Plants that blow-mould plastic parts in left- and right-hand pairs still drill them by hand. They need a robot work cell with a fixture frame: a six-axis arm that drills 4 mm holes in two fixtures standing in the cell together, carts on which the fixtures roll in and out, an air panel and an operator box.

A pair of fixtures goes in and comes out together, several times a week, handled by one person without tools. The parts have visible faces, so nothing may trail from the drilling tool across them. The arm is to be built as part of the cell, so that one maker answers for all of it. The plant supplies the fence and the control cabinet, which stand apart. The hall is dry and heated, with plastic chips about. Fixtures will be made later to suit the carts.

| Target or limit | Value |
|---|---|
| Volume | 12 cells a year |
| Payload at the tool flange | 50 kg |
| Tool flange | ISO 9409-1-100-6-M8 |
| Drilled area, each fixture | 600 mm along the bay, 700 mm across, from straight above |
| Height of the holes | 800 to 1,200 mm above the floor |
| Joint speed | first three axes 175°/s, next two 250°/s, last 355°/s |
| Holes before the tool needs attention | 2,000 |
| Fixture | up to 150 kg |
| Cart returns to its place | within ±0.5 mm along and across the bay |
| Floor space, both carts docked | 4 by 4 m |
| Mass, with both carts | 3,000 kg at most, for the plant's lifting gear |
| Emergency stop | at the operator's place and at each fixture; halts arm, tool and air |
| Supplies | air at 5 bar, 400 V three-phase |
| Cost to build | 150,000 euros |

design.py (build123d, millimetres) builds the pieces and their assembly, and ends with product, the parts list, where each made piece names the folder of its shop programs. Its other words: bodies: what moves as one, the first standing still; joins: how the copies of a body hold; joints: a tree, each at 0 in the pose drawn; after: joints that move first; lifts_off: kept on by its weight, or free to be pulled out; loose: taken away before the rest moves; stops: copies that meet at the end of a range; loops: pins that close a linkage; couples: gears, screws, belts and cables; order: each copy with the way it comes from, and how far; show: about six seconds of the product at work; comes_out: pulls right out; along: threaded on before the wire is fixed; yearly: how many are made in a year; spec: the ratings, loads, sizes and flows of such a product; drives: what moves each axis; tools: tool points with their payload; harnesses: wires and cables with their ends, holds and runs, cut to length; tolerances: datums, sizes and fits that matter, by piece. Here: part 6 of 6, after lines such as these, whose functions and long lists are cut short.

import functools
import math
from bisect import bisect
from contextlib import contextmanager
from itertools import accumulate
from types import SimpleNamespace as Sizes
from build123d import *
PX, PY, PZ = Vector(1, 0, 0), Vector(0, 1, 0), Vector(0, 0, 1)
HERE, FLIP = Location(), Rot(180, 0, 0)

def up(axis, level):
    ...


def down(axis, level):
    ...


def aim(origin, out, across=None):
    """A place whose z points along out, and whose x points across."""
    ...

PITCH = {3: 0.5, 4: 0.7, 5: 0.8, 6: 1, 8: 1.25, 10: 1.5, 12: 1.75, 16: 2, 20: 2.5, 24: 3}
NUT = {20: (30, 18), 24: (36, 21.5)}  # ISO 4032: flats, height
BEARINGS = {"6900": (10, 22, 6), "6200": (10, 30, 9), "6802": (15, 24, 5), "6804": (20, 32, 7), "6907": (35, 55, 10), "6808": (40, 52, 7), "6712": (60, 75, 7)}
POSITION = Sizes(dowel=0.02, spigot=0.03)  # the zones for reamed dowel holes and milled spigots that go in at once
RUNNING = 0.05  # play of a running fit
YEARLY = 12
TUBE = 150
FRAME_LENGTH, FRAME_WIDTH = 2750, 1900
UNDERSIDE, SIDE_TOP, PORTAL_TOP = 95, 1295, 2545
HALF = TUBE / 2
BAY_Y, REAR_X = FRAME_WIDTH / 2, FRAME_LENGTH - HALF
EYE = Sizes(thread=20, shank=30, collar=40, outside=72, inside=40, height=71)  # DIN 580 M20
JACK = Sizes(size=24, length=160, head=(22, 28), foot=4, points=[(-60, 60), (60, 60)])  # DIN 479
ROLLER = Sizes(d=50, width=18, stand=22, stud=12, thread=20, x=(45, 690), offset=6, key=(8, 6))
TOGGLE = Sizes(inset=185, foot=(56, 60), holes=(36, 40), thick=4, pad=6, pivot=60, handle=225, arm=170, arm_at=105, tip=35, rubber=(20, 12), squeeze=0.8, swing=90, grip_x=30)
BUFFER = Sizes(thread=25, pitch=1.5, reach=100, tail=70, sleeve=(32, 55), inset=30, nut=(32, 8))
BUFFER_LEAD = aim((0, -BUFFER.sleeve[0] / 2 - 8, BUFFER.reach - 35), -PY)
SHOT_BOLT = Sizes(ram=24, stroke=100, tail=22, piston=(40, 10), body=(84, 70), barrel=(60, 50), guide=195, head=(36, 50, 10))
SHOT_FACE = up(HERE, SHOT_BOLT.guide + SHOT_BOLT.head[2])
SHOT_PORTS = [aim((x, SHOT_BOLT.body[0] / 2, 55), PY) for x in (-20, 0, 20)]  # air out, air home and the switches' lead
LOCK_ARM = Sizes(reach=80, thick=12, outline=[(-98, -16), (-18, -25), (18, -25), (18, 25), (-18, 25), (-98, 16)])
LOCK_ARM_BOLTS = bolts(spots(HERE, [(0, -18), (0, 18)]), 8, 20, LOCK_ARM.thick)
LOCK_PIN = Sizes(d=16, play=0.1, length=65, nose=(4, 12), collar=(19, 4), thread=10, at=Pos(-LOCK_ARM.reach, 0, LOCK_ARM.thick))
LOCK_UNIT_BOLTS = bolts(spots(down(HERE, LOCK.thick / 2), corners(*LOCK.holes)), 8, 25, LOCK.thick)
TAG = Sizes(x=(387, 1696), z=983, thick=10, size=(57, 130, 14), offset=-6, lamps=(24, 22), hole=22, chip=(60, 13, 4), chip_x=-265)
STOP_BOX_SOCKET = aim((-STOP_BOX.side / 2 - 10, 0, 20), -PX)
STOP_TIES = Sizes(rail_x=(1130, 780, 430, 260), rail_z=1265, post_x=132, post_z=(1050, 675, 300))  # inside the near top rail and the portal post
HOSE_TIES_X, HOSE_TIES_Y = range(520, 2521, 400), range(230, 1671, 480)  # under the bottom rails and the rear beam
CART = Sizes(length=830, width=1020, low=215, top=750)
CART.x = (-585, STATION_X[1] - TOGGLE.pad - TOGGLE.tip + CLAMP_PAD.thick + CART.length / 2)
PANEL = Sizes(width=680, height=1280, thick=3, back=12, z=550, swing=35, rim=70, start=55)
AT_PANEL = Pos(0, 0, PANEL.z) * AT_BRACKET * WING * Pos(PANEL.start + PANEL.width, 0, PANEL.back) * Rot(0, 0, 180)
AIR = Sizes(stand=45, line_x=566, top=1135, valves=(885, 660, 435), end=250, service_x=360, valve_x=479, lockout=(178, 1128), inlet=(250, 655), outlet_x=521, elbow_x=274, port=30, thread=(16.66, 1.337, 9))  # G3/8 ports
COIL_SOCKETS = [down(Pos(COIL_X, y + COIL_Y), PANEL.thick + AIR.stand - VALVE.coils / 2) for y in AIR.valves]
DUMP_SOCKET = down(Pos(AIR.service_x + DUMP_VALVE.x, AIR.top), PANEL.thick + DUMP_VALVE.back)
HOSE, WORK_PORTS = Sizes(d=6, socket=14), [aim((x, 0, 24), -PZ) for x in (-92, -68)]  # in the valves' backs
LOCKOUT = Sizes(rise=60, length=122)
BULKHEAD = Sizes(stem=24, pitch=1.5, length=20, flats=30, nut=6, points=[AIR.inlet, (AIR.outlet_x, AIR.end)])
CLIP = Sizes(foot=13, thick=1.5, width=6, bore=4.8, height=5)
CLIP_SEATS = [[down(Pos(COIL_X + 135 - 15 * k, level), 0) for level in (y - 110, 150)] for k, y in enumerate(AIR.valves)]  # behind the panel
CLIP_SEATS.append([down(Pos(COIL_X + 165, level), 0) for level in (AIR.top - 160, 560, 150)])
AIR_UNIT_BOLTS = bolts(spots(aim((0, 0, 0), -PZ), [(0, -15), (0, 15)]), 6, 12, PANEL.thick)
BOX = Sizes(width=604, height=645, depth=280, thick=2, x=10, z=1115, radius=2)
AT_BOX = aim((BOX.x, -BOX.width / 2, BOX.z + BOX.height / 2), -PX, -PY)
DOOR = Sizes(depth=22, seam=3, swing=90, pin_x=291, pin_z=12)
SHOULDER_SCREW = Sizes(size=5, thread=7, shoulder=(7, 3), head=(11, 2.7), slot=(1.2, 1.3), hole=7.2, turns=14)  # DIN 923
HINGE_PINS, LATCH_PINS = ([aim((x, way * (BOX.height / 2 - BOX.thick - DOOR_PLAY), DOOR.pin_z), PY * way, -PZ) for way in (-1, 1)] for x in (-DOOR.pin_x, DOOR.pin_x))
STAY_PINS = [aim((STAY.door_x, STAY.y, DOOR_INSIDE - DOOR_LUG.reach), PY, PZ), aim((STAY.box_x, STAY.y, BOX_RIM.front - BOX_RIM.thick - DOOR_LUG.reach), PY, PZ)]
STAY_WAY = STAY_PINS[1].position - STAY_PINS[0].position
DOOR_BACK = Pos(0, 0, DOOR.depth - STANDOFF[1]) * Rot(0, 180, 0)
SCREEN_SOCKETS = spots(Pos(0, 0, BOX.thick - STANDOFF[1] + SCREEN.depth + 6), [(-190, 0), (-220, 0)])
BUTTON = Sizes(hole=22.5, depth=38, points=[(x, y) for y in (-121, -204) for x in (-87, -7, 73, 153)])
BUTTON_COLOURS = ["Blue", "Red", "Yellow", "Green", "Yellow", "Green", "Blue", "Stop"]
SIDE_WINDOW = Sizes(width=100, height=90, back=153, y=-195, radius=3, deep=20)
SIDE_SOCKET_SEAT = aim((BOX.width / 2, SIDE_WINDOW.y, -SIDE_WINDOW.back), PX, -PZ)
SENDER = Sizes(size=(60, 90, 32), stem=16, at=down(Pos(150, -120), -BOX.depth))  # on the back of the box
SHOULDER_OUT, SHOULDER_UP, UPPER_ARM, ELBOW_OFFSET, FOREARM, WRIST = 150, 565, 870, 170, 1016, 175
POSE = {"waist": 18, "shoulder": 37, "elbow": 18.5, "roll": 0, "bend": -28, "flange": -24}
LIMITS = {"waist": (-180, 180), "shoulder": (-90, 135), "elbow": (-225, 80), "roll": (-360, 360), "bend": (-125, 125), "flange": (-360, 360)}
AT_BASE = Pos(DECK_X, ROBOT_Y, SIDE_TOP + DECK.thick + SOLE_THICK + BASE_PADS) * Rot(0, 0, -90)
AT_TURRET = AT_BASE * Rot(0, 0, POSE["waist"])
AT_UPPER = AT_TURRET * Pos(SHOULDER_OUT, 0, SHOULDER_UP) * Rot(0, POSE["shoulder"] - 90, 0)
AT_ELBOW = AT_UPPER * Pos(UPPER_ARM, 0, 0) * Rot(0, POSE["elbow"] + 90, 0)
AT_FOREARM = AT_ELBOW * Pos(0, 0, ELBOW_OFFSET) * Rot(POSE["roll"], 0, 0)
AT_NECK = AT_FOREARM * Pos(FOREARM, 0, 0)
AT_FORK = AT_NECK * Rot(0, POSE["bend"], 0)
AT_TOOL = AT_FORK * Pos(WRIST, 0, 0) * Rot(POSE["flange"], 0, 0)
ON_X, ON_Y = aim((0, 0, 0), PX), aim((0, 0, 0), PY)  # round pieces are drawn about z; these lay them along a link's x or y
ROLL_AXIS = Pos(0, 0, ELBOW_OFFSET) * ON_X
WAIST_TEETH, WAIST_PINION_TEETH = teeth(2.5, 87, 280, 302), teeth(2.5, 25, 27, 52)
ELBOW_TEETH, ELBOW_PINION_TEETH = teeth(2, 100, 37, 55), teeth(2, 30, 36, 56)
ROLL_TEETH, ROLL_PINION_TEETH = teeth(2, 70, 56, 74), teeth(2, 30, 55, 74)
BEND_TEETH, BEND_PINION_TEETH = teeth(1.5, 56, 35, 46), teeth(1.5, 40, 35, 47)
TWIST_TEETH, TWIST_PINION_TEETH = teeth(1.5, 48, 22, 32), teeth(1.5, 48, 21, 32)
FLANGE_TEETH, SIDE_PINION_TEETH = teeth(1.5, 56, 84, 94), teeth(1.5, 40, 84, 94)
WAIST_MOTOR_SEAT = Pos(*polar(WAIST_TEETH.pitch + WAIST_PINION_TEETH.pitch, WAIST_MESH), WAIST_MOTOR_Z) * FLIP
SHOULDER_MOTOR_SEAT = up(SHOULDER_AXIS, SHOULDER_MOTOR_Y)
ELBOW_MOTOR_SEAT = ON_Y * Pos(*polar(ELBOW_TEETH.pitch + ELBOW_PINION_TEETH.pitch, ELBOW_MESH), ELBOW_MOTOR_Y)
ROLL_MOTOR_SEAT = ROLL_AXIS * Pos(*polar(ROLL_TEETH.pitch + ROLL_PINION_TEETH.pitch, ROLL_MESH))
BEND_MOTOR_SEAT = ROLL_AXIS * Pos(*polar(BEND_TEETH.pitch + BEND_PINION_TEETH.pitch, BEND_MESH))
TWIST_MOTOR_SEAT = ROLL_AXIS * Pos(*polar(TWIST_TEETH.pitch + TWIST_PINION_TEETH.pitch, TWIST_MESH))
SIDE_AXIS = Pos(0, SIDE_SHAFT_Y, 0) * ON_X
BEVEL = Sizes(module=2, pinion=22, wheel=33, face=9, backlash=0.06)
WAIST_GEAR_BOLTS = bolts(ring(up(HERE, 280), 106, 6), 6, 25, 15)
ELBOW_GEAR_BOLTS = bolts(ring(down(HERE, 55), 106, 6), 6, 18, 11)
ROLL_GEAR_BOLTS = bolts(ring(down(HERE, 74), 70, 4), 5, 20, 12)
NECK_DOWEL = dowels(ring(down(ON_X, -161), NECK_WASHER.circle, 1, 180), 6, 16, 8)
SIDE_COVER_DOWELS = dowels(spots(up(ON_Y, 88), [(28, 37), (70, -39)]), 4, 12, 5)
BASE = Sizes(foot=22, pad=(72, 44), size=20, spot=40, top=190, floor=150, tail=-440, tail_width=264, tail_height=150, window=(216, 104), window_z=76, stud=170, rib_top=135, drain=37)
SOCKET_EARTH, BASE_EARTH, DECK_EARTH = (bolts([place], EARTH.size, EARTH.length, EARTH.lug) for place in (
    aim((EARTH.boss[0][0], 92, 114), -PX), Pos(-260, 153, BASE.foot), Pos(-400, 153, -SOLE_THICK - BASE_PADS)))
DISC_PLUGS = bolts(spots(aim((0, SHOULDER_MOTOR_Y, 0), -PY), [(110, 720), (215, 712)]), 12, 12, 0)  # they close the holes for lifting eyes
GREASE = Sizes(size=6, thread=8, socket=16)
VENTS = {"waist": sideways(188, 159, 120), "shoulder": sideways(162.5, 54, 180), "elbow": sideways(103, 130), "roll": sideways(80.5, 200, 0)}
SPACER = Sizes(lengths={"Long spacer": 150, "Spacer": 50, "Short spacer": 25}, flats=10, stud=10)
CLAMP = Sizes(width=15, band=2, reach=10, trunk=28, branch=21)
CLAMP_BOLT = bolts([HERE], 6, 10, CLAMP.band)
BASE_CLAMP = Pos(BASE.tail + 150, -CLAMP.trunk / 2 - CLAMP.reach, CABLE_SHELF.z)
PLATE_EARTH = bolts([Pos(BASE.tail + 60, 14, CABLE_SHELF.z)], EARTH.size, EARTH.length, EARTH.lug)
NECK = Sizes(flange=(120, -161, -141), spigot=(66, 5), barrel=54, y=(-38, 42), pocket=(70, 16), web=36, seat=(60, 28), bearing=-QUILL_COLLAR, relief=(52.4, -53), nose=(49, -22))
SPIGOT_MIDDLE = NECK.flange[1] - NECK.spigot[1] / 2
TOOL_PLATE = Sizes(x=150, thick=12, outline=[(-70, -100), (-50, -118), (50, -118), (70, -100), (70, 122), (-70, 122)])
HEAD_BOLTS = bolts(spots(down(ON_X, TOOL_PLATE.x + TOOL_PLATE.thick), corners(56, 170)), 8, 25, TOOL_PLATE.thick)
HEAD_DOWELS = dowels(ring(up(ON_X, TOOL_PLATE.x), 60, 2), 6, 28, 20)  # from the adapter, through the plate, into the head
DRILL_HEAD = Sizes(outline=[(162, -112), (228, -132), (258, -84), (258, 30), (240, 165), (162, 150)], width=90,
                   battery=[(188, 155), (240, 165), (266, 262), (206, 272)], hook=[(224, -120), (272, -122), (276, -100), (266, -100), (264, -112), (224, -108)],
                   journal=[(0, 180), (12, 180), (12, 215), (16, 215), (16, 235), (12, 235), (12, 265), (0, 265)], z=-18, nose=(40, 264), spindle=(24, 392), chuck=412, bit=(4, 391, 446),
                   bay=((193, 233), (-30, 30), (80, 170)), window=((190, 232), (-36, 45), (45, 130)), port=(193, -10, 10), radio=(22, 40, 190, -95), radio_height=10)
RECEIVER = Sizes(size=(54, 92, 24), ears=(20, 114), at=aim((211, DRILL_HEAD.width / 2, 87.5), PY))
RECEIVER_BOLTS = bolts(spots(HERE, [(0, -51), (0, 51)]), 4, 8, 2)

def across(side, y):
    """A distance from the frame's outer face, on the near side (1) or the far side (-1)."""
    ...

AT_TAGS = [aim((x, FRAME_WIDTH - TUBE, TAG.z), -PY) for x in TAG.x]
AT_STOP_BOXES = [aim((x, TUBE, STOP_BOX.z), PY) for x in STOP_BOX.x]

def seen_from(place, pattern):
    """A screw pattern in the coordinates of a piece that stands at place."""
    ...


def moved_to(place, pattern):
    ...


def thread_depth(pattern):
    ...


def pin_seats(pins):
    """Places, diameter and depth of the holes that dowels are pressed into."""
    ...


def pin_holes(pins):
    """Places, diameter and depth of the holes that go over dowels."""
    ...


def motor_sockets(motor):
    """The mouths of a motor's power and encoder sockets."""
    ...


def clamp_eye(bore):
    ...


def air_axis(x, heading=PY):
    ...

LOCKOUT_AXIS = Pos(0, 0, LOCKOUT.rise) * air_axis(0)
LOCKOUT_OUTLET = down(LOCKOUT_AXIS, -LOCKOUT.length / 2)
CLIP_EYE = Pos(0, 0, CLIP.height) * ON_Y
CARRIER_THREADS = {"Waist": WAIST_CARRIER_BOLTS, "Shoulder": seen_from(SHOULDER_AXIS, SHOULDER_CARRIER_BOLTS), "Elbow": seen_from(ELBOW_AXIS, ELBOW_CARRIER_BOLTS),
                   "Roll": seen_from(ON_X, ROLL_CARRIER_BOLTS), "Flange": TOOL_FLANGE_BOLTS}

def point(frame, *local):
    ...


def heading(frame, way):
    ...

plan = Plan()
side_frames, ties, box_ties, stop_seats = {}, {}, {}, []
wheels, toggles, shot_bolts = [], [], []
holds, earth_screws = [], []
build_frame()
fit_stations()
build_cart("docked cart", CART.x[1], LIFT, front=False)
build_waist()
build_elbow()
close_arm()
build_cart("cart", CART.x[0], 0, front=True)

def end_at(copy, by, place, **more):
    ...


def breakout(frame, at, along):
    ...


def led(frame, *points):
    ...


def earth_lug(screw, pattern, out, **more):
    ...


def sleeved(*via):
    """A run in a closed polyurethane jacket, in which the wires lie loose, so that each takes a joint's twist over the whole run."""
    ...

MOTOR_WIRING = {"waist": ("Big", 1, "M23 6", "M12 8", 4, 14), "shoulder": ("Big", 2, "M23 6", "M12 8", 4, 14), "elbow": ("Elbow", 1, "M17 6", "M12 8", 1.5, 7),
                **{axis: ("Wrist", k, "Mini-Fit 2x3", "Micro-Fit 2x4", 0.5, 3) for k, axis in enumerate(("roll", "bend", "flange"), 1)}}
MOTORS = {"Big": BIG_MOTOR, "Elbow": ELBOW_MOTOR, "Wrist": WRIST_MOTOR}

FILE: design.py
def arm_harness():
    ends, wires, cables = {"battery": {"board": "Battery board-1", "ref": "J1", "after": "Arm socket-2"}}, [], []
    for k, name in enumerate(("power", "signal")):
        ends[name] = end_at("Connector plate-1", "heavy-duty 40", down(plan.places["Arm socket"][k], -12), drawn=f"Arm socket-{k + 1}", amps=16, mm2=4, keyed="by coding pins")
    ends["earth"] = earth_lug(earth_screws[2], SOCKET_EARTH, -PY, after=earth_screws[2])
    ends["plate"] = earth_lug(earth_screws[3], PLATE_EARTH, -PX, after=earth_screws[3])
    ends["star"] = {"by": "splice", **breakout(AT_BASE, (BASE.tail + 55, 0, 85), -PX)}
    wires += [["PE", "star.1", end, "4 mm2 green-yellow flex 600 V", 0] for end in ("power.PE", "earth.1", "plate.1")]
    angled = {name: {"exit": heading(frame, way), "row": heading(frame, PX.cross(way))} for name, frame, way in (
        ("waist power", AT_TURRET, -PZ), ("waist encoder", AT_TURRET, -PY), ("elbow power", AT_ELBOW, PZ), ("elbow encoder", AT_ELBOW, PZ))}
    for n, (axis, (kind, k, power_plug, encoder_plug, size, amps)) in enumerate(MOTOR_WIRING.items()):
        sockets = zip((f"{axis} power", f"{axis} encoder"), ("motor", "encoder" if MOTORS[kind].socket else "motor"), (power_plug, encoder_plug), motor_sockets(MOTORS[kind]))
        for name, part, plug, mouth in sockets:
            ends[name] = end_at(f"{kind} {part}-{k}", plug, plan.places[f"{kind} motor"][k - 1] * mouth, keyed="by its label and the length of its branch", **angled.get(name, {}))
        cores = [("U", 1, size, "brown", amps), ("V", 2, size, "black", amps), ("W", 6, size, "grey", amps), ("BRAKE", 4, 0.5, "red", 1), ("BRAKE_RETURN", 5, 0.5, "blue", 1)]
        wires += [[f"{net}{n + 1}", f"power.{5 * n + way}", f"{axis} power.{pin}", f"{mm2} mm2 {colour} flex 600 V", load] for way, (net, pin, mm2, colour, load) in enumerate(cores, 1)]
        wires.append(["PE", "star.1", f"{axis} power.3", f"{size} mm2 green-yellow flex 600 V", 0])  # a servo plug's leading contact
        cores = [(f"5V_{n + 1}", "red 0.14 mm2", 0.2), (f"0V_{n + 1}", "blue 0.14 mm2", 0.2),
                 (f"DATA_A{n + 1}", "green", 0.02), (f"DATA_B{n + 1}", "yellow", 0.02), (f"BAT{n + 1}", "pink", 0.001), ("GND", "grey", 0.001)]
        cables.append({"kind": "6x0.08 screened twisted-pair robot cable", "d": 4.3, "from": "signal", "to": f"{axis} encoder",
                       "cores": [[net, str(6 * n + pin), str(pin), colour, load] for pin, (net, colour, load) in enumerate(cores, 1)] + [["SCREEN", str(37 + n // 2), "8", "black", 0]]})
        wires += [[net, f"battery.{2 * n + pin}", f"signal.{6 * n + 4 + pin}", f"AWG26 {colour}", load] for pin, (net, colour, load) in enumerate(cores[4:], 1)]
    held = {name: {"by": copy, **breakout(place, (0, 0, 0), PZ)} for name, (copy, place) in zip(("turret", "table", "elbow", "arm", "base", "hub"), holds)}
    held |= {"tail": breakout(AT_BASE * BASE_CLAMP * clamp_eye(CLAMP.trunk), (0, 0, -35), PZ), "fork": breakout(AT_TURRET, (-160, 0, 445), -PZ),
             "hood": breakout(AT_TURRET, (-168, -70, 400), -PY), "bulge": breakout(AT_ELBOW, (-110, -160, 88), -PX), "hump": breakout(AT_ELBOW, (-178, -105, 88), PY)}
    over_bend, over_flange = led(AT_ELBOW, (-182, -52, 150)), led(AT_ELBOW, (-180, -30, 125), (-182, 15, 175))
    runs = [
        sleeved("power", 145, "tail"), ["signal", 145, "tail"], ["battery", 130, "signal"], ["tail", 75, "star"], ["star", 105, "earth"], ["star", 75, "plate"], sleeved("tail", 35, "base"),
        # 430 mm of this run lie on the waist axis: 420 degrees of twist a metre at the ends of its range
        sleeved("base", 790, *led(AT_BASE, (-160, 0, 32), (-70, 0, 25), (-12, 0, 65), (0, 0, 170), (0, 0, 320)), *led(AT_TURRET, (-8, 0, 420), (-40, 0, 480)), "turret"),
        sleeved("turret", 86, "fork"),
        sleeved("fork", 92, "hood"), sleeved("hood", 132, "waist power"), ["hood", 280, *led(AT_TURRET, (-168, -160, 440), (-145, -195, 510)), "waist encoder"],
        sleeved("hood", 405, *led(AT_TURRET, (-160, -215, 470), (-120, -222, 560)), "shoulder power"),
        ["hood", 465, *led(AT_TURRET, (-150, -245, 470), (-60, -250, 565)), "shoulder encoder"],
        sleeved("fork", 200, *led(AT_TURRET, (-155, 45, 388)), "table"),
        {"via": ["table", 525, *led(AT_TURRET, (-20, 290, 400), (65, 365, 470), (135, 335, 548)), "hub"], "cover": "conduit 23"},  # soft polyurethane, made to twist
        sleeved("hub", 880, *led(AT_UPPER, (70, 178, 0), (300, 178, 0), (600, 195, -20)), "arm"),
        sleeved("arm", 420, *led(AT_UPPER, (UPPER_ARM, 150, 0), (UPPER_ARM, 20, 0)), "elbow"),  # clamped untwisted with the elbow at the middle of its range
        sleeved("elbow", 215, *led(AT_ELBOW, (-15, -212, 15), (-55, -200, 60)), "bulge"),
        sleeved("bulge", 180, *led(AT_ELBOW, (-212, -142, 72)), "elbow power"), ["bulge", 160, *led(AT_ELBOW, (-187, -180, 72)), "elbow encoder"], sleeved("bulge", 98, "hump"),
        sleeved("hump", 88, "roll power"), ["hump", 80, "roll encoder"],
        sleeved("hump", 148, *over_bend, "bend power"), ["hump", 158, *over_bend, "bend encoder"],
        sleeved("hump", 228, *over_flange, "flange power"), ["hump", 218, *over_flange, "flange encoder"],
    ]
    return {"name": "Arm", "after": "@connector plate", "ends": ends, "holds": held, "runs": runs, "wires": wires, "cables": cables}


def earth_strap():
    ends = {"base": earth_lug(earth_screws[0], BASE_EARTH, -PX), "deck": earth_lug(earth_screws[1], DECK_EARTH, PX)}
    return {"name": "Earth", "after": earth_screws[1], "ends": ends, "runs": [["base", 142, "deck"]], "wires": [["PE", "base.1", "deck.1", "6 mm2 green-yellow flex", 0]]}


def drill_leads():
    (x0, z0), (x1, z1) = DRILL_HEAD.battery[:2]
    battery = end_at("Drill battery-1", "XT60", AT_TOOL * aim(((x0 + x1) / 2, -10, (z0 + z1) / 2), (z1 - z0, 0, x0 - x1), (x1 - x0, 0, z1 - z0)))
    feed, switched = (end_at("Safety receiver-1", by, AT_TOOL * RECEIVER.at * down(Pos(0, y), 0), pitch=4) for by, y in (("lead", -18), ("XT60", 5)))
    motor = end_at("Drill head-1", "lead", AT_TOOL * Pos(RECEIVER.at.position.X, -15, DRILL_HEAD.window[2][0]), pitch=4)
    return [{"name": name, "after": lead["on"], "ends": {"lead": lead, "plug": plug}, "runs": [["lead", length, "plug"]],
             "wires": [[net, "lead.1", "plug.1", "AWG16 silicone red", 17], ["0V", "lead.2", "plug.2", "AWG16 silicone black", 17]]}
            for name, net, lead, length, plug in (("Drill", "+36V_SAFE", motor, 105, switched), ("Drill feed", "+36V", feed, 115, battery))]


BUTTONS = len(BUTTON.points)
STOP_NETS = ["STOP1_A", "STOP1_B", "STOP2_A", "STOP2_B"]
BUTTON_NETS = [["+24V", f"IN{k}", f"LAMP{k}", "GND"] for k in range(1, BUTTONS)] + [STOP_NETS]
CABINET_NETS = ["VIN", "GND", *(f"IN{k}" for k in range(1, BUTTONS)), *STOP_NETS, *(f"OUT{k}" for k in range(1, BUTTONS))]


def braided(*via):
    return {"via": list(via), "cover": "braid"}


def box_harnesses():
    leads = [{"name": f"Button {k}", "after": "Button board-1",
              "ends": {"board": {"board": "Button board-1", "ref": f"J{k}", "keyed": "by its own series" if nets is STOP_NETS else "by its number"},
                       "button": end_at(f"{colour} button-{BUTTON_COLOURS[:k].count(colour)}", "screw", down(AT_BOX * Pos(*at), DOOR.depth - BUTTON.depth), pitch=4)},
              "runs": [["board", 185 if k <= BUTTONS / 2 else 90, "button"]],
              "wires": [[net, f"board.{pin}", f"button.{pin}", f"AWG24 {shade}", 0.02] for pin, (net, shade) in enumerate(zip(nets, ("red", "white", "yellow", "blue")), 1)]}
             for k, (at, colour, nets) in enumerate(zip(BUTTON.points, BUTTON_COLOURS, BUTTON_NETS), 1)]
    power, data = (AT_BOX * DOOR_BACK * mouth for mouth in SCREEN_SOCKETS)
    feed = {"name": "Screen feed", "after": "Button board-1",
            "ends": {"board": {"board": "Button board-1", "ref": "J10"}, "screen": end_at("Screen-1", "pluggable 5.08 2", power)},
            "runs": [{"via": ["board", 360, "screen"], "cover": "twisted"}], "wires": [["+24V", "board.1", "screen.1", "AWG22 red", 1.3], ["GND", "board.2", "screen.2", "AWG22 blue", 1.3]]}
    link = {"name": "Box", "after": "Button nut-1",
            "ends": {"socket": end_at("Box wrap-1", "M23 26", down(AT_BOX * SIDE_SOCKET_SEAT, -SIDE_WINDOW.deep - 12), drawn="Side socket-1"),
                     "board": {"board": "Button board-1", "ref": "J9"}, "screen": end_at("Screen-1", "M12 4", data),
                     "sender": end_at("Safety sender-1", "M12 8", AT_BOX * down(SENDER.at, -SENDER.stem)),
                     "stop": end_at("Stop button-1", "screw", down(AT_BOX * Pos(*BUTTON.points[-1]) * Pos(0, 6), DOOR.depth - BUTTON.depth), pitch=4)},
            "holds": {name: {"tie": bridge, **breakout(place, (0, 0, 6), PX), **({} if name == "back" else {"after": "@door"})} for name, (bridge, place) in box_ties.items()},
            "runs": [braided("socket", 300, "back", 570, *led(AT_BOX, (-140, -135, -220), (-225, -100, -90)), "hinge", 212, "door"),  # the loop lets the door open
                     braided("door", 325, *led(AT_BOX, (113, -130, -40), (100, -250, -70)), "board"), ["door", 260, *led(AT_BOX, (170, -60, -70)), "screen"],
                     braided("door", 250, *led(AT_BOX, (175, -110, -40)), "stop"), braided("sender", 195, *led(AT_BOX, (120, -125, -195)), "back")],
            "wires": [[net, f"socket.{pin}", f"board.{pin}", "AWG22 " + {"VIN": "red", "GND": "blue"}.get(net, "white"), 1.5 if pin < 3 else 0.02] for pin, net in enumerate(CABINET_NETS, 1)],
            "cables": [{"kind": "4x0.14 screened twisted-pair cable", "d": 4.6, "from": "socket", "to": "screen",
                        "cores": [[net, str(len(CABINET_NETS) + pin), str(pin), colour, 0.02] for pin, (net, colour) in enumerate((("TX+", "yellow"), ("RX+", "white"), ("TX-", "orange"), ("RX-", "blue")), 1)]}]}
    link["wires"] += [["SAFE_24V", "socket.25", "sender.1", "AWG22 red", 0.1], ["SAFE_0V", "socket.26", "sender.2", "AWG22 blue", 0.1],
                      *([f"DRILL_{net}", f"stop.{pin}", f"sender.{pin + 2}", "AWG24 orange", 0.02] for pin, net in enumerate(STOP_NETS, 1))]
    return [*leads, feed, link]


CORE_COLOURS = {1: "brown", 2: "white", 3: "blue", 4: "black"}  # of an M8 or M12 cordset, by pin


def valve_cable(name, copy, socket, lane, lead, nets):
    """From a valve's socket, through the panel and down a lane of clips on its back."""
    clips, first = CLIP_SEATS[lane], sum(map(len, CLIP_SEATS[:lane])) + 1
    held = {f"clip {n}": {"by": f"Cable clip-{n}", **breakout(AT_PANEL * place * CLIP_EYE, (0, 0, 0), PZ)} for n, place in enumerate(clips, first)}
    lengths = [lead, *(round(a.position.Y - b.position.Y) + 1 for a, b in zip(clips, clips[1:]))]
    return {"name": name, "after": "Air tee-1", "holds": held, "runs": [["coil", *(item for pair in zip(lengths, held) for item in pair), 88, "cabinet"]],
            "ends": {"coil": end_at(copy, "M8 4", AT_PANEL * socket), "cabinet": {"by": "open", "at": point(AT_PANEL, clips[-1].position.X, 100, -60), "out": heading(AT_PANEL, PZ)}},
            "cables": [{"kind": "4x0.25 cable", "d": CLIP.bore, "from": "coil", "to": "cabinet", "cores": [[net, str(pin), str(pin), CORE_COLOURS[pin], 0.1] for pin, net in nets.items()]}]}

def panel_harnesses():
    def port(copy, x, y, way):
        return end_at(copy, "fitting", AT_PANEL * aim((x, y + way * AIR.port, PANEL.thick + AIR.stand), PY * way))

    line = [("Air elbow-2", AIR.top), *((f"Air tee-{k}", y) for k, y in enumerate(AIR.valves, 1)), ("Outlet bulkhead-1", AIR.end)]
    pairs = [(port(upper, AIR.line_x, high, -1), port(lower, AIR.line_x, low, 1)) for (upper, high), (lower, low) in zip(line, line[1:])]
    pairs.append((port("Air elbow-1", AIR.elbow_x, AIR.top, -1), port("Inlet bulkhead-1", *AIR.inlet, 1)))
    hoses = [{"name": f"Air hose {k}", "after": "Air tee-1", "ends": {"upper": upper, "lower": lower}, "runs": [["upper", math.ceil(math.dist(upper["at"], lower["at"]) + 0.5), "lower"]],
              "cables": [{"kind": "blue PU hose 16x11", "d": 16, "from": "upper", "to": "lower"}]} for k, (upper, lower) in enumerate(pairs, 1)]
    lockout = end_at("Air elbow-3", "fitting", AT_PANEL * down(Pos(AIR.lockout[0], AIR.lockout[1] - LOCKOUT.length / 2 - AIR.port), PANEL.thick + AIR.stand + LOCKOUT.rise - AIR.port))
    behind = end_at("Air elbow-4", "fitting", AT_PANEL * aim((AIR.inlet[0], AIR.inlet[1] + AIR.port, PANEL.thick - BULKHEAD.length - AIR.port), PY))
    hoses.append({**hoses[0], "name": "Air supply hose", "ends": {"upper": lockout, "lower": behind}, "runs": [["upper", 465, *led(AT_PANEL, (180, 1032, -10), (192, 960, -65)), "lower"]]})
    # ISO 20401: coil 14 lies between pins 4 and 3, coil 12 between pins 2 and 3. The dump valve's spool switch takes the other two pins.
    valves = [valve_cable(f"Valve {k}", f"Solenoid-{k}", socket, k - 1, 240 - 15 * k, {4: f"SHOOT{k}", 2: f"DRAW{k}", 3: "0V"}) for k, socket in enumerate(COIL_SOCKETS, 1)]
    valves.append(valve_cable("Dump valve", "Dump valve-1", DUMP_SOCKET, len(valves), 215, {4: "AIR_ON", 3: "0V", 1: "+24V", 2: "AIR_DUMPED"}))
    return hoses + valves


def tied(*via):
    return {"via": list(via), "cover": "ties"}


def station_harness():
    """The lock pins' hoses and the stations' signal and stop cables, tied under the frame from the near side round to the air panel."""
    ends = {"cabinet": {"by": "open", "at": point(AT_PANEL, 400, 35, -80), "out": heading(AT_PANEL, PX)}}
    stand_off = {"reader": 2.5, "tie": 2.5, "rail": 2.5, "post": 5, "lock": 6, "near": 9}
    held = {name: {"tie": bridge, **breakout(place, (0, 0, stand_off.get(name.split()[0], 11)), PX)} for name, (bridge, place) in ties.items()}
    trunk = [*(f"near {k}" for k in range(len(HOSE_TIES_X))), *(f"rear {k}" for k in range(len(HOSE_TIES_Y))), *(f"far {k}" for k in reversed(range(len(HOSE_TIES_X))))]
    runs = [tied(a, round(math.dist(held[a]["at"], held[b]["at"]) * (1.002 if a[:-1] == b[:-1] else 1.12)), b) for a, b in zip(trunk, trunk[1:])]
    runs += [tied("far 0", 1140, [330, 1850, 70], [260, 1925, 120], [215, 1935, 480], [90, 1965, 585], "panel"), ["panel", 145, "cabinet"], tied("panel", 620, "riser 2", 235, "riser 1")]
    hoses, signals = [], {}
    for k, ((_, axis), tag, valve, (length, join)) in enumerate(zip(shot_bolts, AT_TAGS, plan.places["Valve unit"], ((315, "near 0"), (565, "near 4"))), 1):
        held |= {f"drop {k}": breakout(ties[f"lock {k}"][1], (130, 0, 6), PX), f"riser {k}": breakout(valve, (-80, -100, -55), PY)}
        for way, port, work in zip(("out", "home"), SHOT_PORTS, WORK_PORTS):
            ends |= {f"pin {k} {way}": end_at(f"Locator-{k}", "fitting", axis * port), f"valve {k} {way}": end_at(f"Valve unit-{k}", "fitting", valve * work)}
            runs += [[f"pin {k} {way}", 125, f"drop {k}"], [f"valve {k} {way}", 165, *led(valve * work, (0, 0, 45)), f"riser {k}"]]
            hoses.append({"kind": "black PU hose 6x4", "d": HOSE.d, "from": f"valve {k} {way}", "to": f"pin {k} {way}"})
        ends |= {f"pin {k}": end_at(f"Locator-{k}", "lead", axis * SHOT_PORTS[2]), f"tag {k}": end_at(f"Tag reader-{k}", "M12 4", tag * down(Pos(TAG.offset, 0), TAG.thick))}
        signals |= {f"pin {k}": [f"SHOT{k}", f"DRAWN{k}"], f"tag {k}": [f"TAG{k}"]}
        x, reader_x = axis.position.X, tag.position.X + TAG.offset
        runs += [[f"pin {k}", 125, f"drop {k}", 131, f"lock {k}", length, [x + 10, TUBE + 10, 90], [x + 70, 110, 72], join],
                 [f"tag {k}", 335, [reader_x, FRAME_WIDTH - 40, TAG.z - 30], f"reader {k}"]]
    runs += [["reader 1", 680, [330, 1925, 600], [150, 1945, 590], "panel"], ["reader 2", 1055, [reader_x, FRAME_WIDTH + 8, 130], [reader_x - 70, FRAME_WIDTH - 20, 74], "far 2"]]
    for k, ((arm, place, side), (length, join)) in enumerate(zip(stop_seats, ((510, "near 2"), (590, "far 1"), (965, "rear 1"), (845, "rear 3"))), 1):
        ends[f"stop {k}"], signals[f"stop {k}"] = end_at(f"Stop buffer-{k}", "lead", place * BUFFER_LEAD), [f"HOME{k}"]
        x, y, z = held[f"tie {k}"]["at"]
        if arm.startswith("Rear"):
            lead, way = 135, [[REAR_X - HALF - 10, y, level] for level in (z - 70, UNDERSIDE + 15)] + [[REAR_X - 40, y + 50, 74]]
        else:
            lead, way = 185, [[x, across(side, TUBE + 10), level] for level in (z - 60, UNDERSIDE + 10)] + [[x + side * 60, across(side, 105), 74]]
        runs.append([f"stop {k}", lead, f"tie {k}", length, *way, join])
    cables = [{"kind": f"{len(nets) + 2}x0.25 cable", "d": 4.5, "from": end, "to": "cabinet",
               "cores": [[net, pin, f"{end} {pin}", colour, 0.2] for net, pin, colour in zip(["+24V", "0V", *nets], "1342", ("brown", "blue", "black", "white"))]} for end, nets in signals.items()]
    for k, place in enumerate(AT_STOP_BOXES, 1):
        ends[f"emergency {k}"] = end_at(f"Stop box-{k}", "M12 4", place * STOP_BOX_SOCKET)
        cables.append({"kind": "4x0.25 cable", "d": 4.5, "from": f"emergency {k}", "to": "cabinet",
                       "cores": [[f"STATION{k}_{net}", str(pin), f"emergency {k} {pin}", CORE_COLOURS[pin], 0.02] for pin, net in enumerate(STOP_NETS, 1)]})
    for row, places in (("rail", STOP_TIES.rail_x), ("post", STOP_TIES.post_z)):
        runs += [[f"{row} {k}", a - b + 1, f"{row} {k + 1}"] for k, (a, b) in enumerate(zip(places, places[1:]))]
    runs += [["emergency 2", 210, "rail 0"], ["rail 3", 285, "post 0"], ["emergency 1", 210, "post 0"],
             tied("post 2", 590, [STOP_TIES.post_x + 5, TUBE + 18, 140], [200, TUBE + 10, 78], [400, 85, 72], "near 0")]
    return {"name": "Stations", "after": "@air panel", "ends": ends, "holds": held, "runs": runs, "cables": hoses + cables}


# ================================================================ Product
STEEL, SHEET, IRON, GEAR_STEEL, ALLOY, ALUMINIUM = "mild steel S235", "steel DC01", "cast iron", "case-hardening steel 16MnCr5", "alloy steel 42CrMo4", "aluminium 6061-T6"
BLUE, YELLOW, ORANGE, GREY, DARK, BEIGE = "#0c74d6 paint", "#c4b400 paint", "#e8901c paint", "#85817a paint", "#2e2d2b paint", "#a9a293 paint"


def made(material, finish, names):
    return {name: {"folder": name.lower().replace(" ", "_"), "material": material, "finish": finish} for name in names.split(", ")}


def bought(unit, *parts):
    """parts: (piece, finish, grams) or (piece, finish, grams, threads)."""
    return {name: {"bought": unit, "finish": finish, "grams": grams, **({"threads": more[0]} if more else {})} for name, finish, grams, *more in parts}


def thread(place, size, depth, male=False, pitch=None):
    return {"male": male, "d": size, "pitch": pitch or PITCH[size], "from": point(place, 0, 0, 0), "to": point(place, 0, 0, -depth)}


def threads_of(pattern):
    return [thread(place, pattern.size, thread_depth(pattern)) for place in pattern.places]


def vent_thread(axis):
    return [thread(VENTS[axis], GREASE.size, GREASE.thread)]


def port_thread(place):
    size, pitch, length = AIR.thread
    return thread(place, size, length + 3, pitch=pitch)


def air_threads(*ports):
    return threads_of(AIR_UNIT_BOLTS) + [port_thread(air_axis(x, way)) for x, way in ports]


def motor_parts(kind, unit, case, shaft):
    return bought(unit, (f"{kind} motor", "black paint", case), (f"{kind} rotor", "steel", shaft), (f"{kind} encoder", "#c0281e plastic", 250))


STANDARDS = {"Cap screw": "ISO4762", "Button screw": "ISO7380", "Set screw": "ISO4026"}
PAINTED_OVER = ("Cap screw M6x55", "Cap screw M6x30", "Cap screw M5x35", "Cap screw M5x30", "Cap screw M4x12", "Button screw M6x20")
FITTING_THREAD = [thread(HERE, AIR.thread[0], AIR.thread[2], True, AIR.thread[1])]
TOGGLE_CLAMP = "toggle clamp 1 kN, locks past centre, with a settable rubber-tipped spindle"
BULKHEAD_THREADS = [thread(HERE, BULKHEAD.stem, BULKHEAD.length, True, BULKHEAD.pitch), port_thread(down(HERE, -BULKHEAD.length))]
PIECES = {
    **made(STEEL, BLUE, "Portal post, Box post, Head beam, Cross beam, Top rail, Far top rail, Middle rail, Far middle rail, Bottom rail, Lock pad, Roller pad, Rear post, "
           "Lower post, Upper post, Fork pocket, Pocket box, Deck leg, Deck arm, Deck beam, Deck plate, Rail cap, Post cap, Eye pad, Guide stub, Clamp stub, Guide rail, "
           "Low rail, Lead rail, Lead stub, Stop post, Holder pad, Holder bar, Holder block, Panel bracket, Panel frame, Box stiffener, Cart sill, Cart side, Cart end, Cart leg, Cart cross, "
           "Cart brace, Cart stub, Cart tab, Near runner, Far runner, Castor pad, Junction plate, Handle arm, Handle cross, Handle post, Handle bar, Handle gusset"),
    **made(STEEL, GREY, "Foot back, Foot ledge, Foot gusset, Floor pad, Sole plate, Shelf side, Shelf end"),
    **made(STEEL, DARK, "Lock foot, Lock plate, Tag plate, Connector plate, Battery lid, Cable shelf"),
    **made(STEEL, "#464646 paint", "Fixture pad"),
    **made("steel C45", "zinc steel", "Track strip"),
    **made(STEEL, YELLOW, "Shoulder lid, Elbow lid, Root washer, Neck washer"),
    **made(SHEET, BLUE, "Box wrap, Box end, Box door"),
    **made("acetal (POM)", "white plastic", "Rub strip"),
    **made("ABS", "black plastic", "Wear strip"),
    **made("aluminium 5052-H32", "#cdccd2 paint", "Air panel"),
    **made(IRON, DARK, "Base"),
    **made(IRON, YELLOW, "Turret, Upper arm, Elbow case, Wrist neck, Wrist fork"),
    **made("aluminium A356", YELLOW, "Forearm"),
    **made("PA12", YELLOW, "Shoulder cover, Elbow cover, Motor cover"),
    **made(ALUMINIUM, YELLOW, "Side cover, Bend cap, Seal cap"),
    **made(ALUMINIUM, ORANGE, "Tool plate"),
    **made("aluminium 5052-H32", ORANGE, "Tool ear, Tool guard"),
    **made(ALUMINIUM, "aluminium", "Cable tube, Bearing sleeve, Tool adapter, Guard pad"),
    **made(GEAR_STEEL, "steel", "Waist gear, Elbow gear, Roll gear, Bend gear, Twist gear, Flange gear, Waist pinion, Elbow pinion, Roll pinion, Bend pinion, Twist pinion, Side pinion"),
    **made(ALLOY, "steel", "Drive tube, Cartridge, Drive shaft, Cross shaft, Side shaft"),
    **made(ALLOY, "steel", "Mitre spacer"),
    **made(ALLOY, "blackened steel", "Tool flange"),
    **made("FR4", "green plastic", "Button board, Battery board"),
    **made(STEEL, BLUE, "Stop arm, Rear stop arm, Tie bridge, Toggle pad, Clamp pad, Lock leg"),
    **made(STEEL, DARK, "Lock arm"),
    **made(GEAR_STEEL, "steel", "Lock bush"),
    **made("stainless steel 304", "steel", "Pinion shim, Hub shim"),
    **made(STEEL, "blackened steel", "Lock shim"),
    **made(ALLOY, "steel", "Bevel quill"),
    **made(SHEET, BLUE, "Box rim, Box collar"),
    **made(STEEL, BLUE, "Door lug, Box tie"),
    **made(SHEET, "zinc steel", "Door stay"),
    **made("foam", "black foam", "Door gasket, Base gasket"),  # closed-cell EPDM
    **{name: {"bought": f"{STANDARDS[kind]} {name.split()[-1]}", "finish": YELLOW if name in PAINTED_OVER else "zinc steel" if kind == "Button screw" else "blackened steel"}
       for name in plan.places if (kind := name.rpartition(" ")[0]) in STANDARDS},
    **bought(f"square-head set screw DIN 479 M{JACK.size} x {JACK.length}", ("Jack stud", "zinc steel", 560, [thread(HERE, JACK.size, JACK.length, True)])),
    "Base stud": {"bought": f"ROD M20x{BASE.stud}"},
    **{f"Nut M{size}": {"bought": f"ISO4032 M{size}"} for size in NUT},
    **bought("coiled spring pin ISO 8748 3 x 20, heavy duty", ("Cross pin", "blackened steel", 1)),
    **bought("large washer ISO 7093 M6", ("Wide washer", "zinc steel", 3)),
    "Tool dowel": {"bought": "ISO2338 8x16"},
    **{name: {"bought": f"ISO2338 {name.split()[-1]}"} for name in plan.places if name.startswith("Dowel")},
    **bought("large washer ISO 7093 M5", ("Cover washer", "zinc steel", 1)),
    **bought("support ring DIN 988 S 22 x 32 x 2", ("Support ring", "steel", 7)),
    **bought("oil-filled sintered bronze bush ISO 2795 15 x 19 x 20", ("Steady ring", "bronze", 14)),
    "Washer": {"bought": "ISO7089 M6", "finish": YELLOW}, "Standoff": {"bought": "STANDOFF M3x8"}, "Insert": {"bought": "INSERT M5x10"},
    **{f"{ring_name} ring {number}": {"bought": f"BEARING {number}"} for number in BEARINGS if number != "6907" for ring_name in ("Inner", "Outer")},  # sealed on both sides
    **bought("deep groove ball bearing 6907, 35 x 55 x 10, sealed", ("Inner ring 6907", "steel", 28), ("Outer ring 6907", "steel", 47)),
    **{name: {"bought": f"ORING {name.split()[-1]}x2", "material": "rubber NBR"} for name in plan.places if name.startswith("O ring")},
    "Lip seal": {"bought": "radial shaft seal DIN 3760 70 x 85 x 8", "material": "rubber NBR", "finish": "black rubber", "grams": 30},
    **motor_parts("Big", "AC servo motor 5 kW 30 N m 4000 rpm 400 V 14 A, with shaft seal, 24 V spring brake and absolute encoder", 19500, 6000),
    **motor_parts("Elbow", "AC servo motor 2.5 kW 12 N m 4000 rpm 400 V 7 A, with shaft seal, 24 V spring brake and absolute encoder", 9000, 2700),
    **motor_parts("Wrist", "AC servo motor 1 kW 3.5 N m 5000 rpm 400 V 3 A, with shaft seal, 24 V spring brake and absolute encoder", 3400, 800),
    **bought("hollow cycloidal reducer 35:1, 1960 N m, with main bearings and seal", ("Waist case", "blackened steel", 21000),
             ("Waist carrier", "steel", 31000, threads_of(CARRIER_THREADS["Waist"])), ("Waist input", "steel", 3000, threads_of(WAIST_GEAR_BOLTS))),
    **bought("cycloidal reducer 128:1, 3136 N m, with main bearings and seal", ("Shoulder case", "steel", 13000, vent_thread("shoulder")),
             ("Shoulder carrier", "steel", 29500, threads_of(CARRIER_THREADS["Shoulder"])), ("Shoulder input", "steel", 1800)),
    **bought("hollow cycloidal reducer 36.75:1, 1176 N m, with main bearings and seal", ("Elbow ring", YELLOW, 7500, vent_thread("elbow")),
             ("Elbow carrier", "steel", 10500, threads_of(CARRIER_THREADS["Elbow"])), ("Elbow input", "steel", 2200, threads_of(ELBOW_GEAR_BOLTS))),
    **bought("hollow cycloidal reducer 36:1, 265 N m, with taper roller main bearings for 2200 N m of tilt, and seal", ("Roll case", YELLOW, 4200, vent_thread("roll")),
             ("Roll carrier", YELLOW, 5000, threads_of(CARRIER_THREADS["Roll"])), ("Roll input", "steel", 1300, threads_of(ROLL_GEAR_BOLTS))),
    **bought("cycloidal reducer 41:1, 245 N m, with main bearings and seal", ("Wrist case", YELLOW, 1400), ("Flange carrier", "steel", 2300, threads_of(CARRIER_THREADS["Flange"])),
             ("Bend carrier", "steel", 2300), ("Bend input", "steel", 130), ("Flange input", "steel", 130)),
    **bought("matched bevel gear set, module 2, 22 and 33 teeth, bores 24 and 14, case hardened", ("Bevel pinion", "steel", 105), ("Bevel wheel", "steel", 230)),
    **bought("mitre gear, module 1.5, 20 teeth, bore 10, case hardened", ("Mitre gear", "steel", 35)),
    **bought("mitre gear, module 1.5, 20 teeth, bore 15, case hardened", ("Shaft mitre", "steel", 50)),
    **bought("heavy-duty bulkhead socket, size 16B, insert with 40 crimp contacts, 500 V 16 A, a leading earth contact and a screen bar", ("Arm socket", GREY, 220)),
    **{name: {"bought": f"hexagon spacer M6 x {length}, male and female", "finish": "zinc steel", "grams": round(0.64 * length),
              "threads": [thread(HERE, 6, SPACER.stud, True), *threads_of(moved_to(up(HERE, length), CLAMP_BOLT))]} for name, length in SPACER.lengths.items()},
    **{f"Cable clamp {bore}": {"bought": f"rubber-lined cable clamp DIN 3016, {bore} mm", "finish": "zinc steel", "grams": 18} for bore in (CLAMP.trunk, CLAMP.branch)},
    "Panel grommet": {"bought": "cable grommet 16 x 13", "material": "rubber EPDM", "finish": "black rubber", "grams": 1},
    "Waist grommet": {"bought": "slit diaphragm grommet 72 x 28", "material": "rubber EPDM", "finish": "black rubber", "grams": 32},
    "Grommet": {"bought": "slit cable grommet 64 x 28", "material": "rubber EPDM", "finish": "black rubber", "grams": 55},
    **bought("grease nipple DIN 71412 A M6", ("Grease nipple", "zinc steel", 3, [thread(HERE, 6, 5, True)])),
    **bought("grease relief fitting M6, opens at 0.3 bar", ("Grease vent", "zinc steel", 3, [thread(HERE, 6, 5, True)])),
    **bought("screw plug M12", ("Screw plug", YELLOW, 40, [thread(HERE, DISC_PLUGS.size, DISC_PLUGS.length, True)])),
    **bought("sintered breather M12", ("Breather", "zinc steel", 120, [thread(HERE, 12, 12, True)])),
    **bought("cordless offset drill head 36 V 600 W, with brushless motor, radio link and a latched battery with fuse, protection and thermistor",
             ("Drill head", "#333333 paint", 4200, threads_of(HEAD_BOLTS) + threads_of(moved_to(RECEIVER.at, RECEIVER_BOLTS))), ("Drill battery", "#5a5a5a plastic", 700), ("Drill spindle", "steel", 750),
             ("Drill radio", "#8c8c8c plastic", 12)),
    **bought("safety radio receiver, PL d, 36 V 25 A: two force-guided contactors in series, which drop 0.1 s after the link is lost", ("Safety receiver", "#333333 plastic", 190)),
    **bought("safety radio sender, PL d, 24 V 0.1 A, with a two-channel stop input", ("Safety sender", "#333333 plastic", 150, [thread(HERE, 22, SENDER.stem, True, 1)])),
    **bought("stub drill bit DIN 1897 4 x 55, HSS", ("Drill bit", "steel", 5)),
    **bought("eye bolt DIN 580 M20", ("Eye bolt", "zinc steel", 450, [thread(HERE, EYE.thread, EYE.shank, True)])),
    **bought("stud track roller 50 x 18, M12", ("Roller stud", "steel", 80, [thread(HERE, ROLLER.stud, ROLLER.thread, True)]), ("Roller", "white plastic", 60)),
    **bought("double-flanged stud track roller 36 x 24 with an 8.1 mm groove, M12, hardened, on a double-row ball bearing", ("Track stud", "steel", 90, [thread(HERE, ROLLER.stud, ROLLER.thread, True)]), ("Track roller", "steel", 220)),
    **bought(TOGGLE_CLAMP, ("Toggle base", "zinc steel", 250), ("Toggle lever", "zinc steel", 550), ("Toggle grip", "#555555 plastic", 40)),
    "Toggle tip": {"bought": TOGGLE_CLAMP, "material": "rubber CR", "finish": "#d8d8d8 rubber", "grams": 5},
    **bought("hydraulic shock absorber M25 x 1.5, stroke 25, 70 J, with a hardened stop sleeve and a 24 V end switch",
             ("Stop buffer", GREY, 650, [thread(up(HERE, BUFFER.reach - BUFFER.sleeve[1]), BUFFER.thread, BUFFER.reach - BUFFER.sleeve[1] + BUFFER.tail, True, BUFFER.pitch)])),
    **bought("lock nut M25 x 1.5", ("Buffer nut", "zinc steel", 25, [thread(up(HERE, BUFFER.nut[1]), BUFFER.thread, BUFFER.nut[1], pitch=BUFFER.pitch)])),
    **bought("shot pin air cylinder, bore 40, stroke 100, square ram, with end locks, throttled push-in ports and two 24 V end switches",
             ("Locator", "#3a3a3a paint", 1800, threads_of(LOCK_UNIT_BOLTS)), ("Locator detent", "#77757a paint", 900),
             ("Locator bolt", "blackened steel", 1000, [thread(SHOT_FACE * place, LOCK_ARM_BOLTS.size, SHOT_BOLT.head[2]) for place in LOCK_ARM_BOLTS.places])),
    **bought("locating pin 16 x 65 with a taper nose, M10, hardened", ("Lock pin", "steel", 105, [thread(HERE, LOCK_PIN.thread, LOCK_ARM.thick, True)])),
    **bought("UHF RFID read head 57 x 130, 24 V 0.2 A, IO-Link, with an M12 socket in its back", ("Tag reader", "#aeb2b8 plastic", 160)),
    **bought("emergency stop station ISO 13850, 24 V: red 40 mm mushroom head on yellow, latching, two positive-opening break contacts, M12 socket",
             ("Stop box", "#f0d000 plastic", 160), ("Mushroom head", "#c8201c plastic", 25)),
    **bought("passive UHF RFID tag 60 x 13, for metal", ("Station tag", "#aeb2b8 plastic", 6)),
    **bought("swivel castor 150 x 42, 200 kg", ("Castor plate", "zinc steel", 400), ("Castor fork", GREY, 650), ("Castor wheel", "#3c3c3c plastic", 700)),
    **bought("steel junction box 215 x 270 x 108, for a fixture's terminals", ("Junction box", "#c4c4b4 paint", 2800)),
    **bought("air service unit G3/8: filter regulator, gauge, fine regulator, and a soft-start and dump valve 24 V 2.4 W that vents when off, with a spool switch",
             ("Service unit", BEIGE, 880, air_threads((AIR.elbow_x + AIR.port - AIR.service_x, -PX))),
             ("Dump valve", BEIGE, 420, [port_thread(air_axis(AIR.line_x - AIR.port - AIR.service_x, PX))]), ("Service flange", "black paint", 60),
             ("Service knob", "#2a5ab0 plastic", 60), ("Gauge", "#dcdce0 plastic", 90), ("Silencer", "black plastic", 20), ("Service bonnet", "black plastic", 50)),
    **bought("air regulator with 5/3 valve G3/8, exhaust centre, two coils 24 V 2.4 W, M8 4-pole socket to ISO 20401", ("Valve unit", BEIGE, 650, air_threads((AIR.line_x - AIR.port - AIR.valve_x, PX))),
             ("Bonnet", "black plastic", 50), ("Solenoid", "black plastic", 140), ("Valve flange", "black paint", 60), ("Valve silencer", "#4a4638 plastic", 8)),
    **bought("air lockout valve G3/8", ("Lockout valve", "#c8bc28 paint", 600, [port_thread(LOCKOUT_OUTLET)]), ("Lockout knob", "#d0402c plastic", 40),
             ("Lockout stand", "#6c6e76 paint", 350, air_threads()), ("Inlet pipe", "zinc steel", 300), ("Lockout tag", "white plastic", 30)),
    **bought("push-in elbow G3/8 for 16 mm tube", ("Air elbow", "black plastic", 60, FITTING_THREAD)),
    **bought("push-in tee G3/8 for 16 mm tube", ("Air tee", "black plastic", 75, FITTING_THREAD)),
    **bought("push-in bulkhead elbow M24 x 1.5, G3/8, for 16 mm tube", ("Inlet bulkhead", "black plastic", 110, BULKHEAD_THREADS)),
    **bought("push-in bulkhead elbow M24 x 1.5, G3/8, for 16 mm tube, long", ("Outlet bulkhead", "black plastic", 130, BULKHEAD_THREADS)),
    **bought("lock nut M24 x 1.5", ("Bulkhead nut", "zinc steel", 16, [thread(up(HERE, BULKHEAD.nut), BULKHEAD.stem, BULKHEAD.nut, pitch=BULKHEAD.pitch)])),
    **bought("blanking screw DIN 908 G3/8", ("Port plug", "zinc steel", 20, FITTING_THREAD)),
    **bought("stem plug for a 6 mm push-in port", ("Stem plug", "black plastic", 1)),
    "Cable clip": {"bought": "self-adhesive cable clip 4.8 mm", "material": "PA6", "finish": "white plastic", "grams": 1},
    **bought("touch panel 21.5 inch, 24 V 30 W, in a deep bezel with a front seal", ("Screen", "#1c4a80 paint", 4500), ("Screen glass", "#f2f2f0 plastic", 700)),
    **bought("slotted shoulder screw DIN 923 M5 x 3", ("Shoulder screw", BLUE, 4, [thread(HERE, SHOULDER_SCREW.size, SHOULDER_SCREW.thread, True)])),
    **bought("bronze thrust washer 7.2 x 12 x 0.5", ("Hinge washer", "bronze", 0.3)),
    **{name: entry for colour, finish in (("Blue", "#3050b0"), ("Red", "#b03040"), ("Yellow", "#d0cc50"), ("Green", "#40a070"))
       for name, entry in bought(f"illuminated push button 22 mm, 24 V, {colour.lower()}", (f"{colour} button", "#e4e6ea plastic", 35, [thread(HERE, 22, 16, True, 1)]),
                                 (f"{colour} cap", finish + " plastic", 3)).items()},
    **bought("emergency stop button 22 mm ISO 13850: red 40 mm mushroom head on yellow, latching, four positive-opening break contacts",
             ("Stop button", "#f0d000 plastic", 40, [thread(HERE, 22, 16, True, 1)]), ("Stop cap", "#c8201c plastic", 25)),
    **bought("button ring nut M22 x 1", ("Button nut", "black plastic", 4, [thread(Pos(0, 0, -BOX.thick), 22, 4, pitch=1)])),
    **bought("snap-in recessed panel socket M23, 26 pins", ("Side socket", "#0c64c0 plastic", 150)),
}

# Rated and peak torque (N m) and speed (degrees a second) at the joint, then its motor. A motor holds its rated torque without end
# up to the speed of its rated power (1600 rpm for the big ones); a move to top speed lasts a second or two, and draws on its threefold peak.
AXES = {"waist": (1960, 4900, 175, "Big", 1), "shoulder": (3070, 7800, 175, "Big", 2), "elbow": (1170, 2900, 175, "Elbow", 1),
        "roll": (206, 600, 250, "Wrist", 1), "bend": (206, 600, 250, "Wrist", 2), "flange": (127, 400, 355, "Wrist", 3)}


def hinge(name, on, moves, place, **more):
    if name in LIMITS:
        more["range"] = [limit - POSE[name] for limit in LIMITS[name]]
    return {"name": name, "type": "hinge", "on": on, "moves": moves, "at": point(place, 0, 0, 0), "axis": heading(place, PZ), **more}


def spinning(name, on, place):
    return hinge(name, on, name, place)


def geared(follows, drive, ratio, follower, driver, **more):
    return {"follows": follows, "drive": drive, "ratio": ratio, "between": [follower, driver], **more}


def reach(*angles, **more):
    return dict(zip(AXES, angles), **more)


def spur(wheel, pinion):
    return -wheel.count / pinion.count


def registered(place, diameter, band):
    return {"at": point(place, diameter / 2, 0, 0), "size": band, "position": POSITION.spigot}


def dowelled(pins, *more):
    places, _, depth = pins
    return {"features": [*({"at": point(place, 0, 0, -depth / 2), "size": "H7", "position": POSITION.dowel} for place in places), *more]}


product = {
    "name": "Robot work cell with fixture frame",
    "yearly": YEARLY,
    "pieces": PIECES,
    "bodies": plan.bodies,
    "joins": plan.joins,
    "joints": [
        hinge("waist", "frame", "turret", up(AT_TURRET, BASE.top)),
        hinge("shoulder", "turret", "upper arm", AT_UPPER * ON_Y),
        hinge("elbow", "upper arm", "elbow", AT_ELBOW * ON_Y),
        hinge("roll", "elbow", "forearm", AT_FOREARM * ON_X),
        hinge("bend", "forearm", "fork", AT_FORK * ON_Y),
        hinge("flange", "fork", "flange", AT_TOOL * ON_X),
        spinning("spindle", "flange", AT_TOOL * Pos(DRILL_HEAD.nose[1], 0, DRILL_HEAD.z) * ON_X),
        spinning("waist input", "turret", up(AT_TURRET, WAIST_TEETH.start)),
        spinning("waist motor", "turret", AT_TURRET * WAIST_MOTOR_SEAT * FLIP),
        spinning("shoulder motor", "turret", AT_TURRET * SHOULDER_MOTOR_SEAT),
        spinning("elbow input", "elbow", AT_ELBOW * ON_Y),
        spinning("elbow motor", "elbow", AT_ELBOW * ELBOW_MOTOR_SEAT),
        spinning("roll input", "elbow", AT_ELBOW * ROLL_AXIS),
        spinning("roll motor", "elbow", AT_ELBOW * ROLL_MOTOR_SEAT),
        spinning("bend input", "forearm", AT_NECK * ON_Y),
        spinning("drive tube", "forearm", AT_NECK * ON_X),
        spinning("bend motor", "elbow", AT_ELBOW * BEND_MOTOR_SEAT),
        spinning("flange input", "fork", AT_FORK * ON_X),
        spinning("side shaft", "fork", AT_FORK * SIDE_AXIS),
        spinning("cross shaft", "forearm", AT_NECK * ON_Y),
        spinning("drive shaft", "forearm", AT_NECK * ON_X),
        spinning("flange motor", "elbow", AT_ELBOW * TWIST_MOTOR_SEAT),
        # The carts roll on their castors anywhere on the floor; these slides are their way along the low rails
        {"name": "cart", "type": "slide", "on": "frame", "moves": "cart", "at": [CART.x[0], BAY_Y, 0], "axis": [-1, 0, 0], "range": [0, 1000], "loose": True},
        {"name": "docked cart", "type": "slide", "on": "frame", "moves": "docked cart", "at": [CART.x[1], BAY_Y, 0], "axis": [-1, 0, 0], "range": [0, 2600],
         "comes_out": True, "lifts_off": True, "after": {name: -TOGGLE.swing for name, _ in toggles}},
        *[spinning(*wheel) for wheel in wheels],
        *[{"name": name, "type": "slide", "on": "frame", "moves": name, "at": point(place, 0, 0, SHOT_BOLT.guide / 2), "axis": heading(place, PZ),
           "range": [0, SHOT_BOLT.stroke]} for name, place in shot_bolts],
        *[{"name": f"door screw {k}", "type": "screw", "on": "frame", "moves": f"door screw {k}", "at": point(AT_BOX * pin, 0, 0, 0), "axis": heading(AT_BOX * pin, PZ),
           "pitch": PITCH[SHOULDER_SCREW.size], "range": [0, 360 * SHOULDER_SCREW.turns], "comes_out": True} for k, pin in enumerate(LATCH_PINS, 1)],
        hinge("door", "frame", "door", AT_BOX * HINGE_PINS[0], range=[0, DOOR.swing], after={f"door screw {k}": 360 * SHOULDER_SCREW.turns for k in (1, 2)}),
        hinge("door stay", "door", "door stay", AT_BOX * STAY_PINS[0]),
        *[hinge(name, "frame", name, place * Pos(0, 0, TOGGLE.pivot) * ON_Y, range=[-TOGGLE.swing, 0], holds_by=[f"Toggle base-{k}", f"Toggle lever-{k}"])
          for k, (name, place) in enumerate(toggles, 1)],
    ],
    "loops": [{"type": "slot", "between": ["door stay", "frame"], "at": point(AT_BOX * STAY_PINS[1], 0, 0, SHOULDER_SCREW.shoulder[1] / 2), "axis": heading(AT_BOX, PY),
               "along": heading(AT_BOX, STAY_WAY.normalized())}],
    "stops": [{"joint": "door", "at": DOOR.swing, "between": ["Door stay-1", "Shoulder screw-4"]}],
    # The wrist is a differential: the bend motor also turns with the roll, the flange motor with roll and bend.
    # Truly, bend motor = -1.4 (drive tube + roll), cross shaft = side shaft + bend, and flange motor = -(drive shaft + roll); a couple names the first term
    "couples": [
        geared("waist input", "waist", -35, "Waist input-1", "Waist carrier-1", unit=True),
        geared("waist motor", "waist input", spur(WAIST_TEETH, WAIST_PINION_TEETH), "Waist pinion-1", "Waist gear-1"),
        geared("shoulder motor", "shoulder", -128, "Shoulder input-1", "Shoulder case-1", unit=True),
        geared("elbow input", "elbow", 36.75, "Elbow input-1", "Elbow carrier-1", unit=True),
        geared("elbow motor", "elbow input", spur(ELBOW_TEETH, ELBOW_PINION_TEETH), "Elbow pinion-1", "Elbow gear-1"),
        geared("roll input", "roll", -36, "Roll input-1", "Roll carrier-1", unit=True),
        geared("roll motor", "roll input", spur(ROLL_TEETH, ROLL_PINION_TEETH), "Roll pinion-1", "Roll gear-1"),
        geared("bend input", "bend", -40, "Bend input-1", "Wrist case-1", unit=True),
        geared("drive tube", "bend input", -BEVEL.wheel / BEVEL.pinion, "Bevel pinion-1", "Bevel wheel-1"),
        geared("bend motor", "drive tube", spur(BEND_TEETH, BEND_PINION_TEETH), "Bend pinion-1", "Bend gear-1"),
        geared("flange input", "flange", 41, "Flange input-1", "Flange carrier-1", unit=True),
        geared("side shaft", "flange input", spur(FLANGE_TEETH, SIDE_PINION_TEETH), "Side pinion-1", "Flange gear-1"),
        geared("cross shaft", "side shaft", 1, "Mitre gear-1", "Mitre gear-3"),
        geared("drive shaft", "cross shaft", 1, "Shaft mitre-1", "Mitre gear-2"),
        geared("flange motor", "drive shaft", spur(TWIST_TEETH, TWIST_PINION_TEETH), "Twist pinion-1", "Twist gear-1"),
    ],
    # The flange's motor turns with the roll as well as with the bend
    "drives": [
        *[{"joint": name, "by": [f"{kind} motor-{k}", f"{kind} rotor-{k}"], "rated": rated, "peak": peak, "speed": speed, "brake": True,
           **({"with": {"bend": "roll", "flange": "bend"}[name]} if name in ("bend", "flange") else {})} for name, (rated, peak, speed, kind, k) in AXES.items()],
        {"joint": "spindle", "by": ["Drill head-1", "Drill spindle-1"], "rated": 1.5, "peak": 4, "speed": 18000},
        *[{"joint": name, "by": [f"Locator-{k}", f"Locator bolt-{k}"], "rated": 300, "peak": 340, "speed": 250} for k, (name, _) in enumerate(shot_bolts, 1)],  # its pull at 5 bar
    ],
    "tools": [{"on": "Tool flange-1", "at": point(AT_TOOL, 0, 0, 0), "payload_kg": 50}],  # the drill head and its adapter are 9 kg of this

    "tolerances": {
        "Forearm": dowelled(pin_holes(moved_to(Pos(FOREARM, 0, 0), NECK_DOWEL)), registered(up(ON_X, FOREARM + SPIGOT_MIDDLE), NECK.spigot[0] + RUNNING, "H7")),
        "Wrist neck": dowelled(pin_seats(NECK_DOWEL), registered(up(ON_X, SPIGOT_MIDDLE), NECK.spigot[0], "h7")),
        "Wrist fork": dowelled(pin_seats(SIDE_COVER_DOWELS)),
        "Side cover": dowelled(pin_holes(SIDE_COVER_DOWELS)),
        "Tool adapter": dowelled(pin_seats(seen_from(ON_X, HEAD_DOWELS))),
        "Tool plate": dowelled(pin_holes(seen_from(up(ON_X, TOOL_PLATE.x), HEAD_DOWELS))),
    },
    "harnesses": [arm_harness(), earth_strap(), *drill_leads(), *box_harnesses(), *panel_harnesses(), station_harness()],
    "order": plan.order,
    "show": [
        {"move": {shot_bolts[1][0]: SHOT_BOLT.stroke}, "seconds": 0.6},
        {"move": reach(9.5, 15.3, -10.3, 0, 57.5, 64), "seconds": 1},
        {"move": reach(9.5, 28.6, -16.5, 0, 50.3, 64, spindle=1440), "seconds": 0.8},
        {"move": reach(9.5, 15.3, -10.3, 0, 57.5, 64, spindle=2160), "seconds": 0.5},
        {"move": reach(-15, -5, -25, 20, 128, 0), "seconds": 0.8},
        {"move": reach(2, 15.3, -10.3, 0, 57.5, 64), "seconds": 0.9},
        {"move": reach(2, 28.6, -16.5, 0, 50.3, 64, spindle=3600), "seconds": 0.8},
        {"move": reach(2, 15.3, -10.3, 0, 57.5, 64, spindle=4320), "seconds": 0.5},
        {"move": reach(-15, -5, -10, 15, 50, -30), "seconds": 0.8},
        {"move": reach(0, 0, 0, 0, 0, 0), "seconds": 0.6},
        {"move": {shot_bolts[1][0]: 0}, "seconds": 0.6},
    ],
    "spec": {"grams": 2500000,  # the arm's 560 kg and an estimate for frame, carts, panel and box
             "mates": [["Tool flange-1", "PCD 100"]],
             "flows": [{"of": "air", "bar": 5, "in": point(plan.places["Inlet pipe"][0] * LOCKOUT_AXIS, 0, 0, 230), "out": point(shot_bolts[0][1] * SHOT_PORTS[0], 0, 0, -HOSE.socket / 2), "bore": 4}]},
}
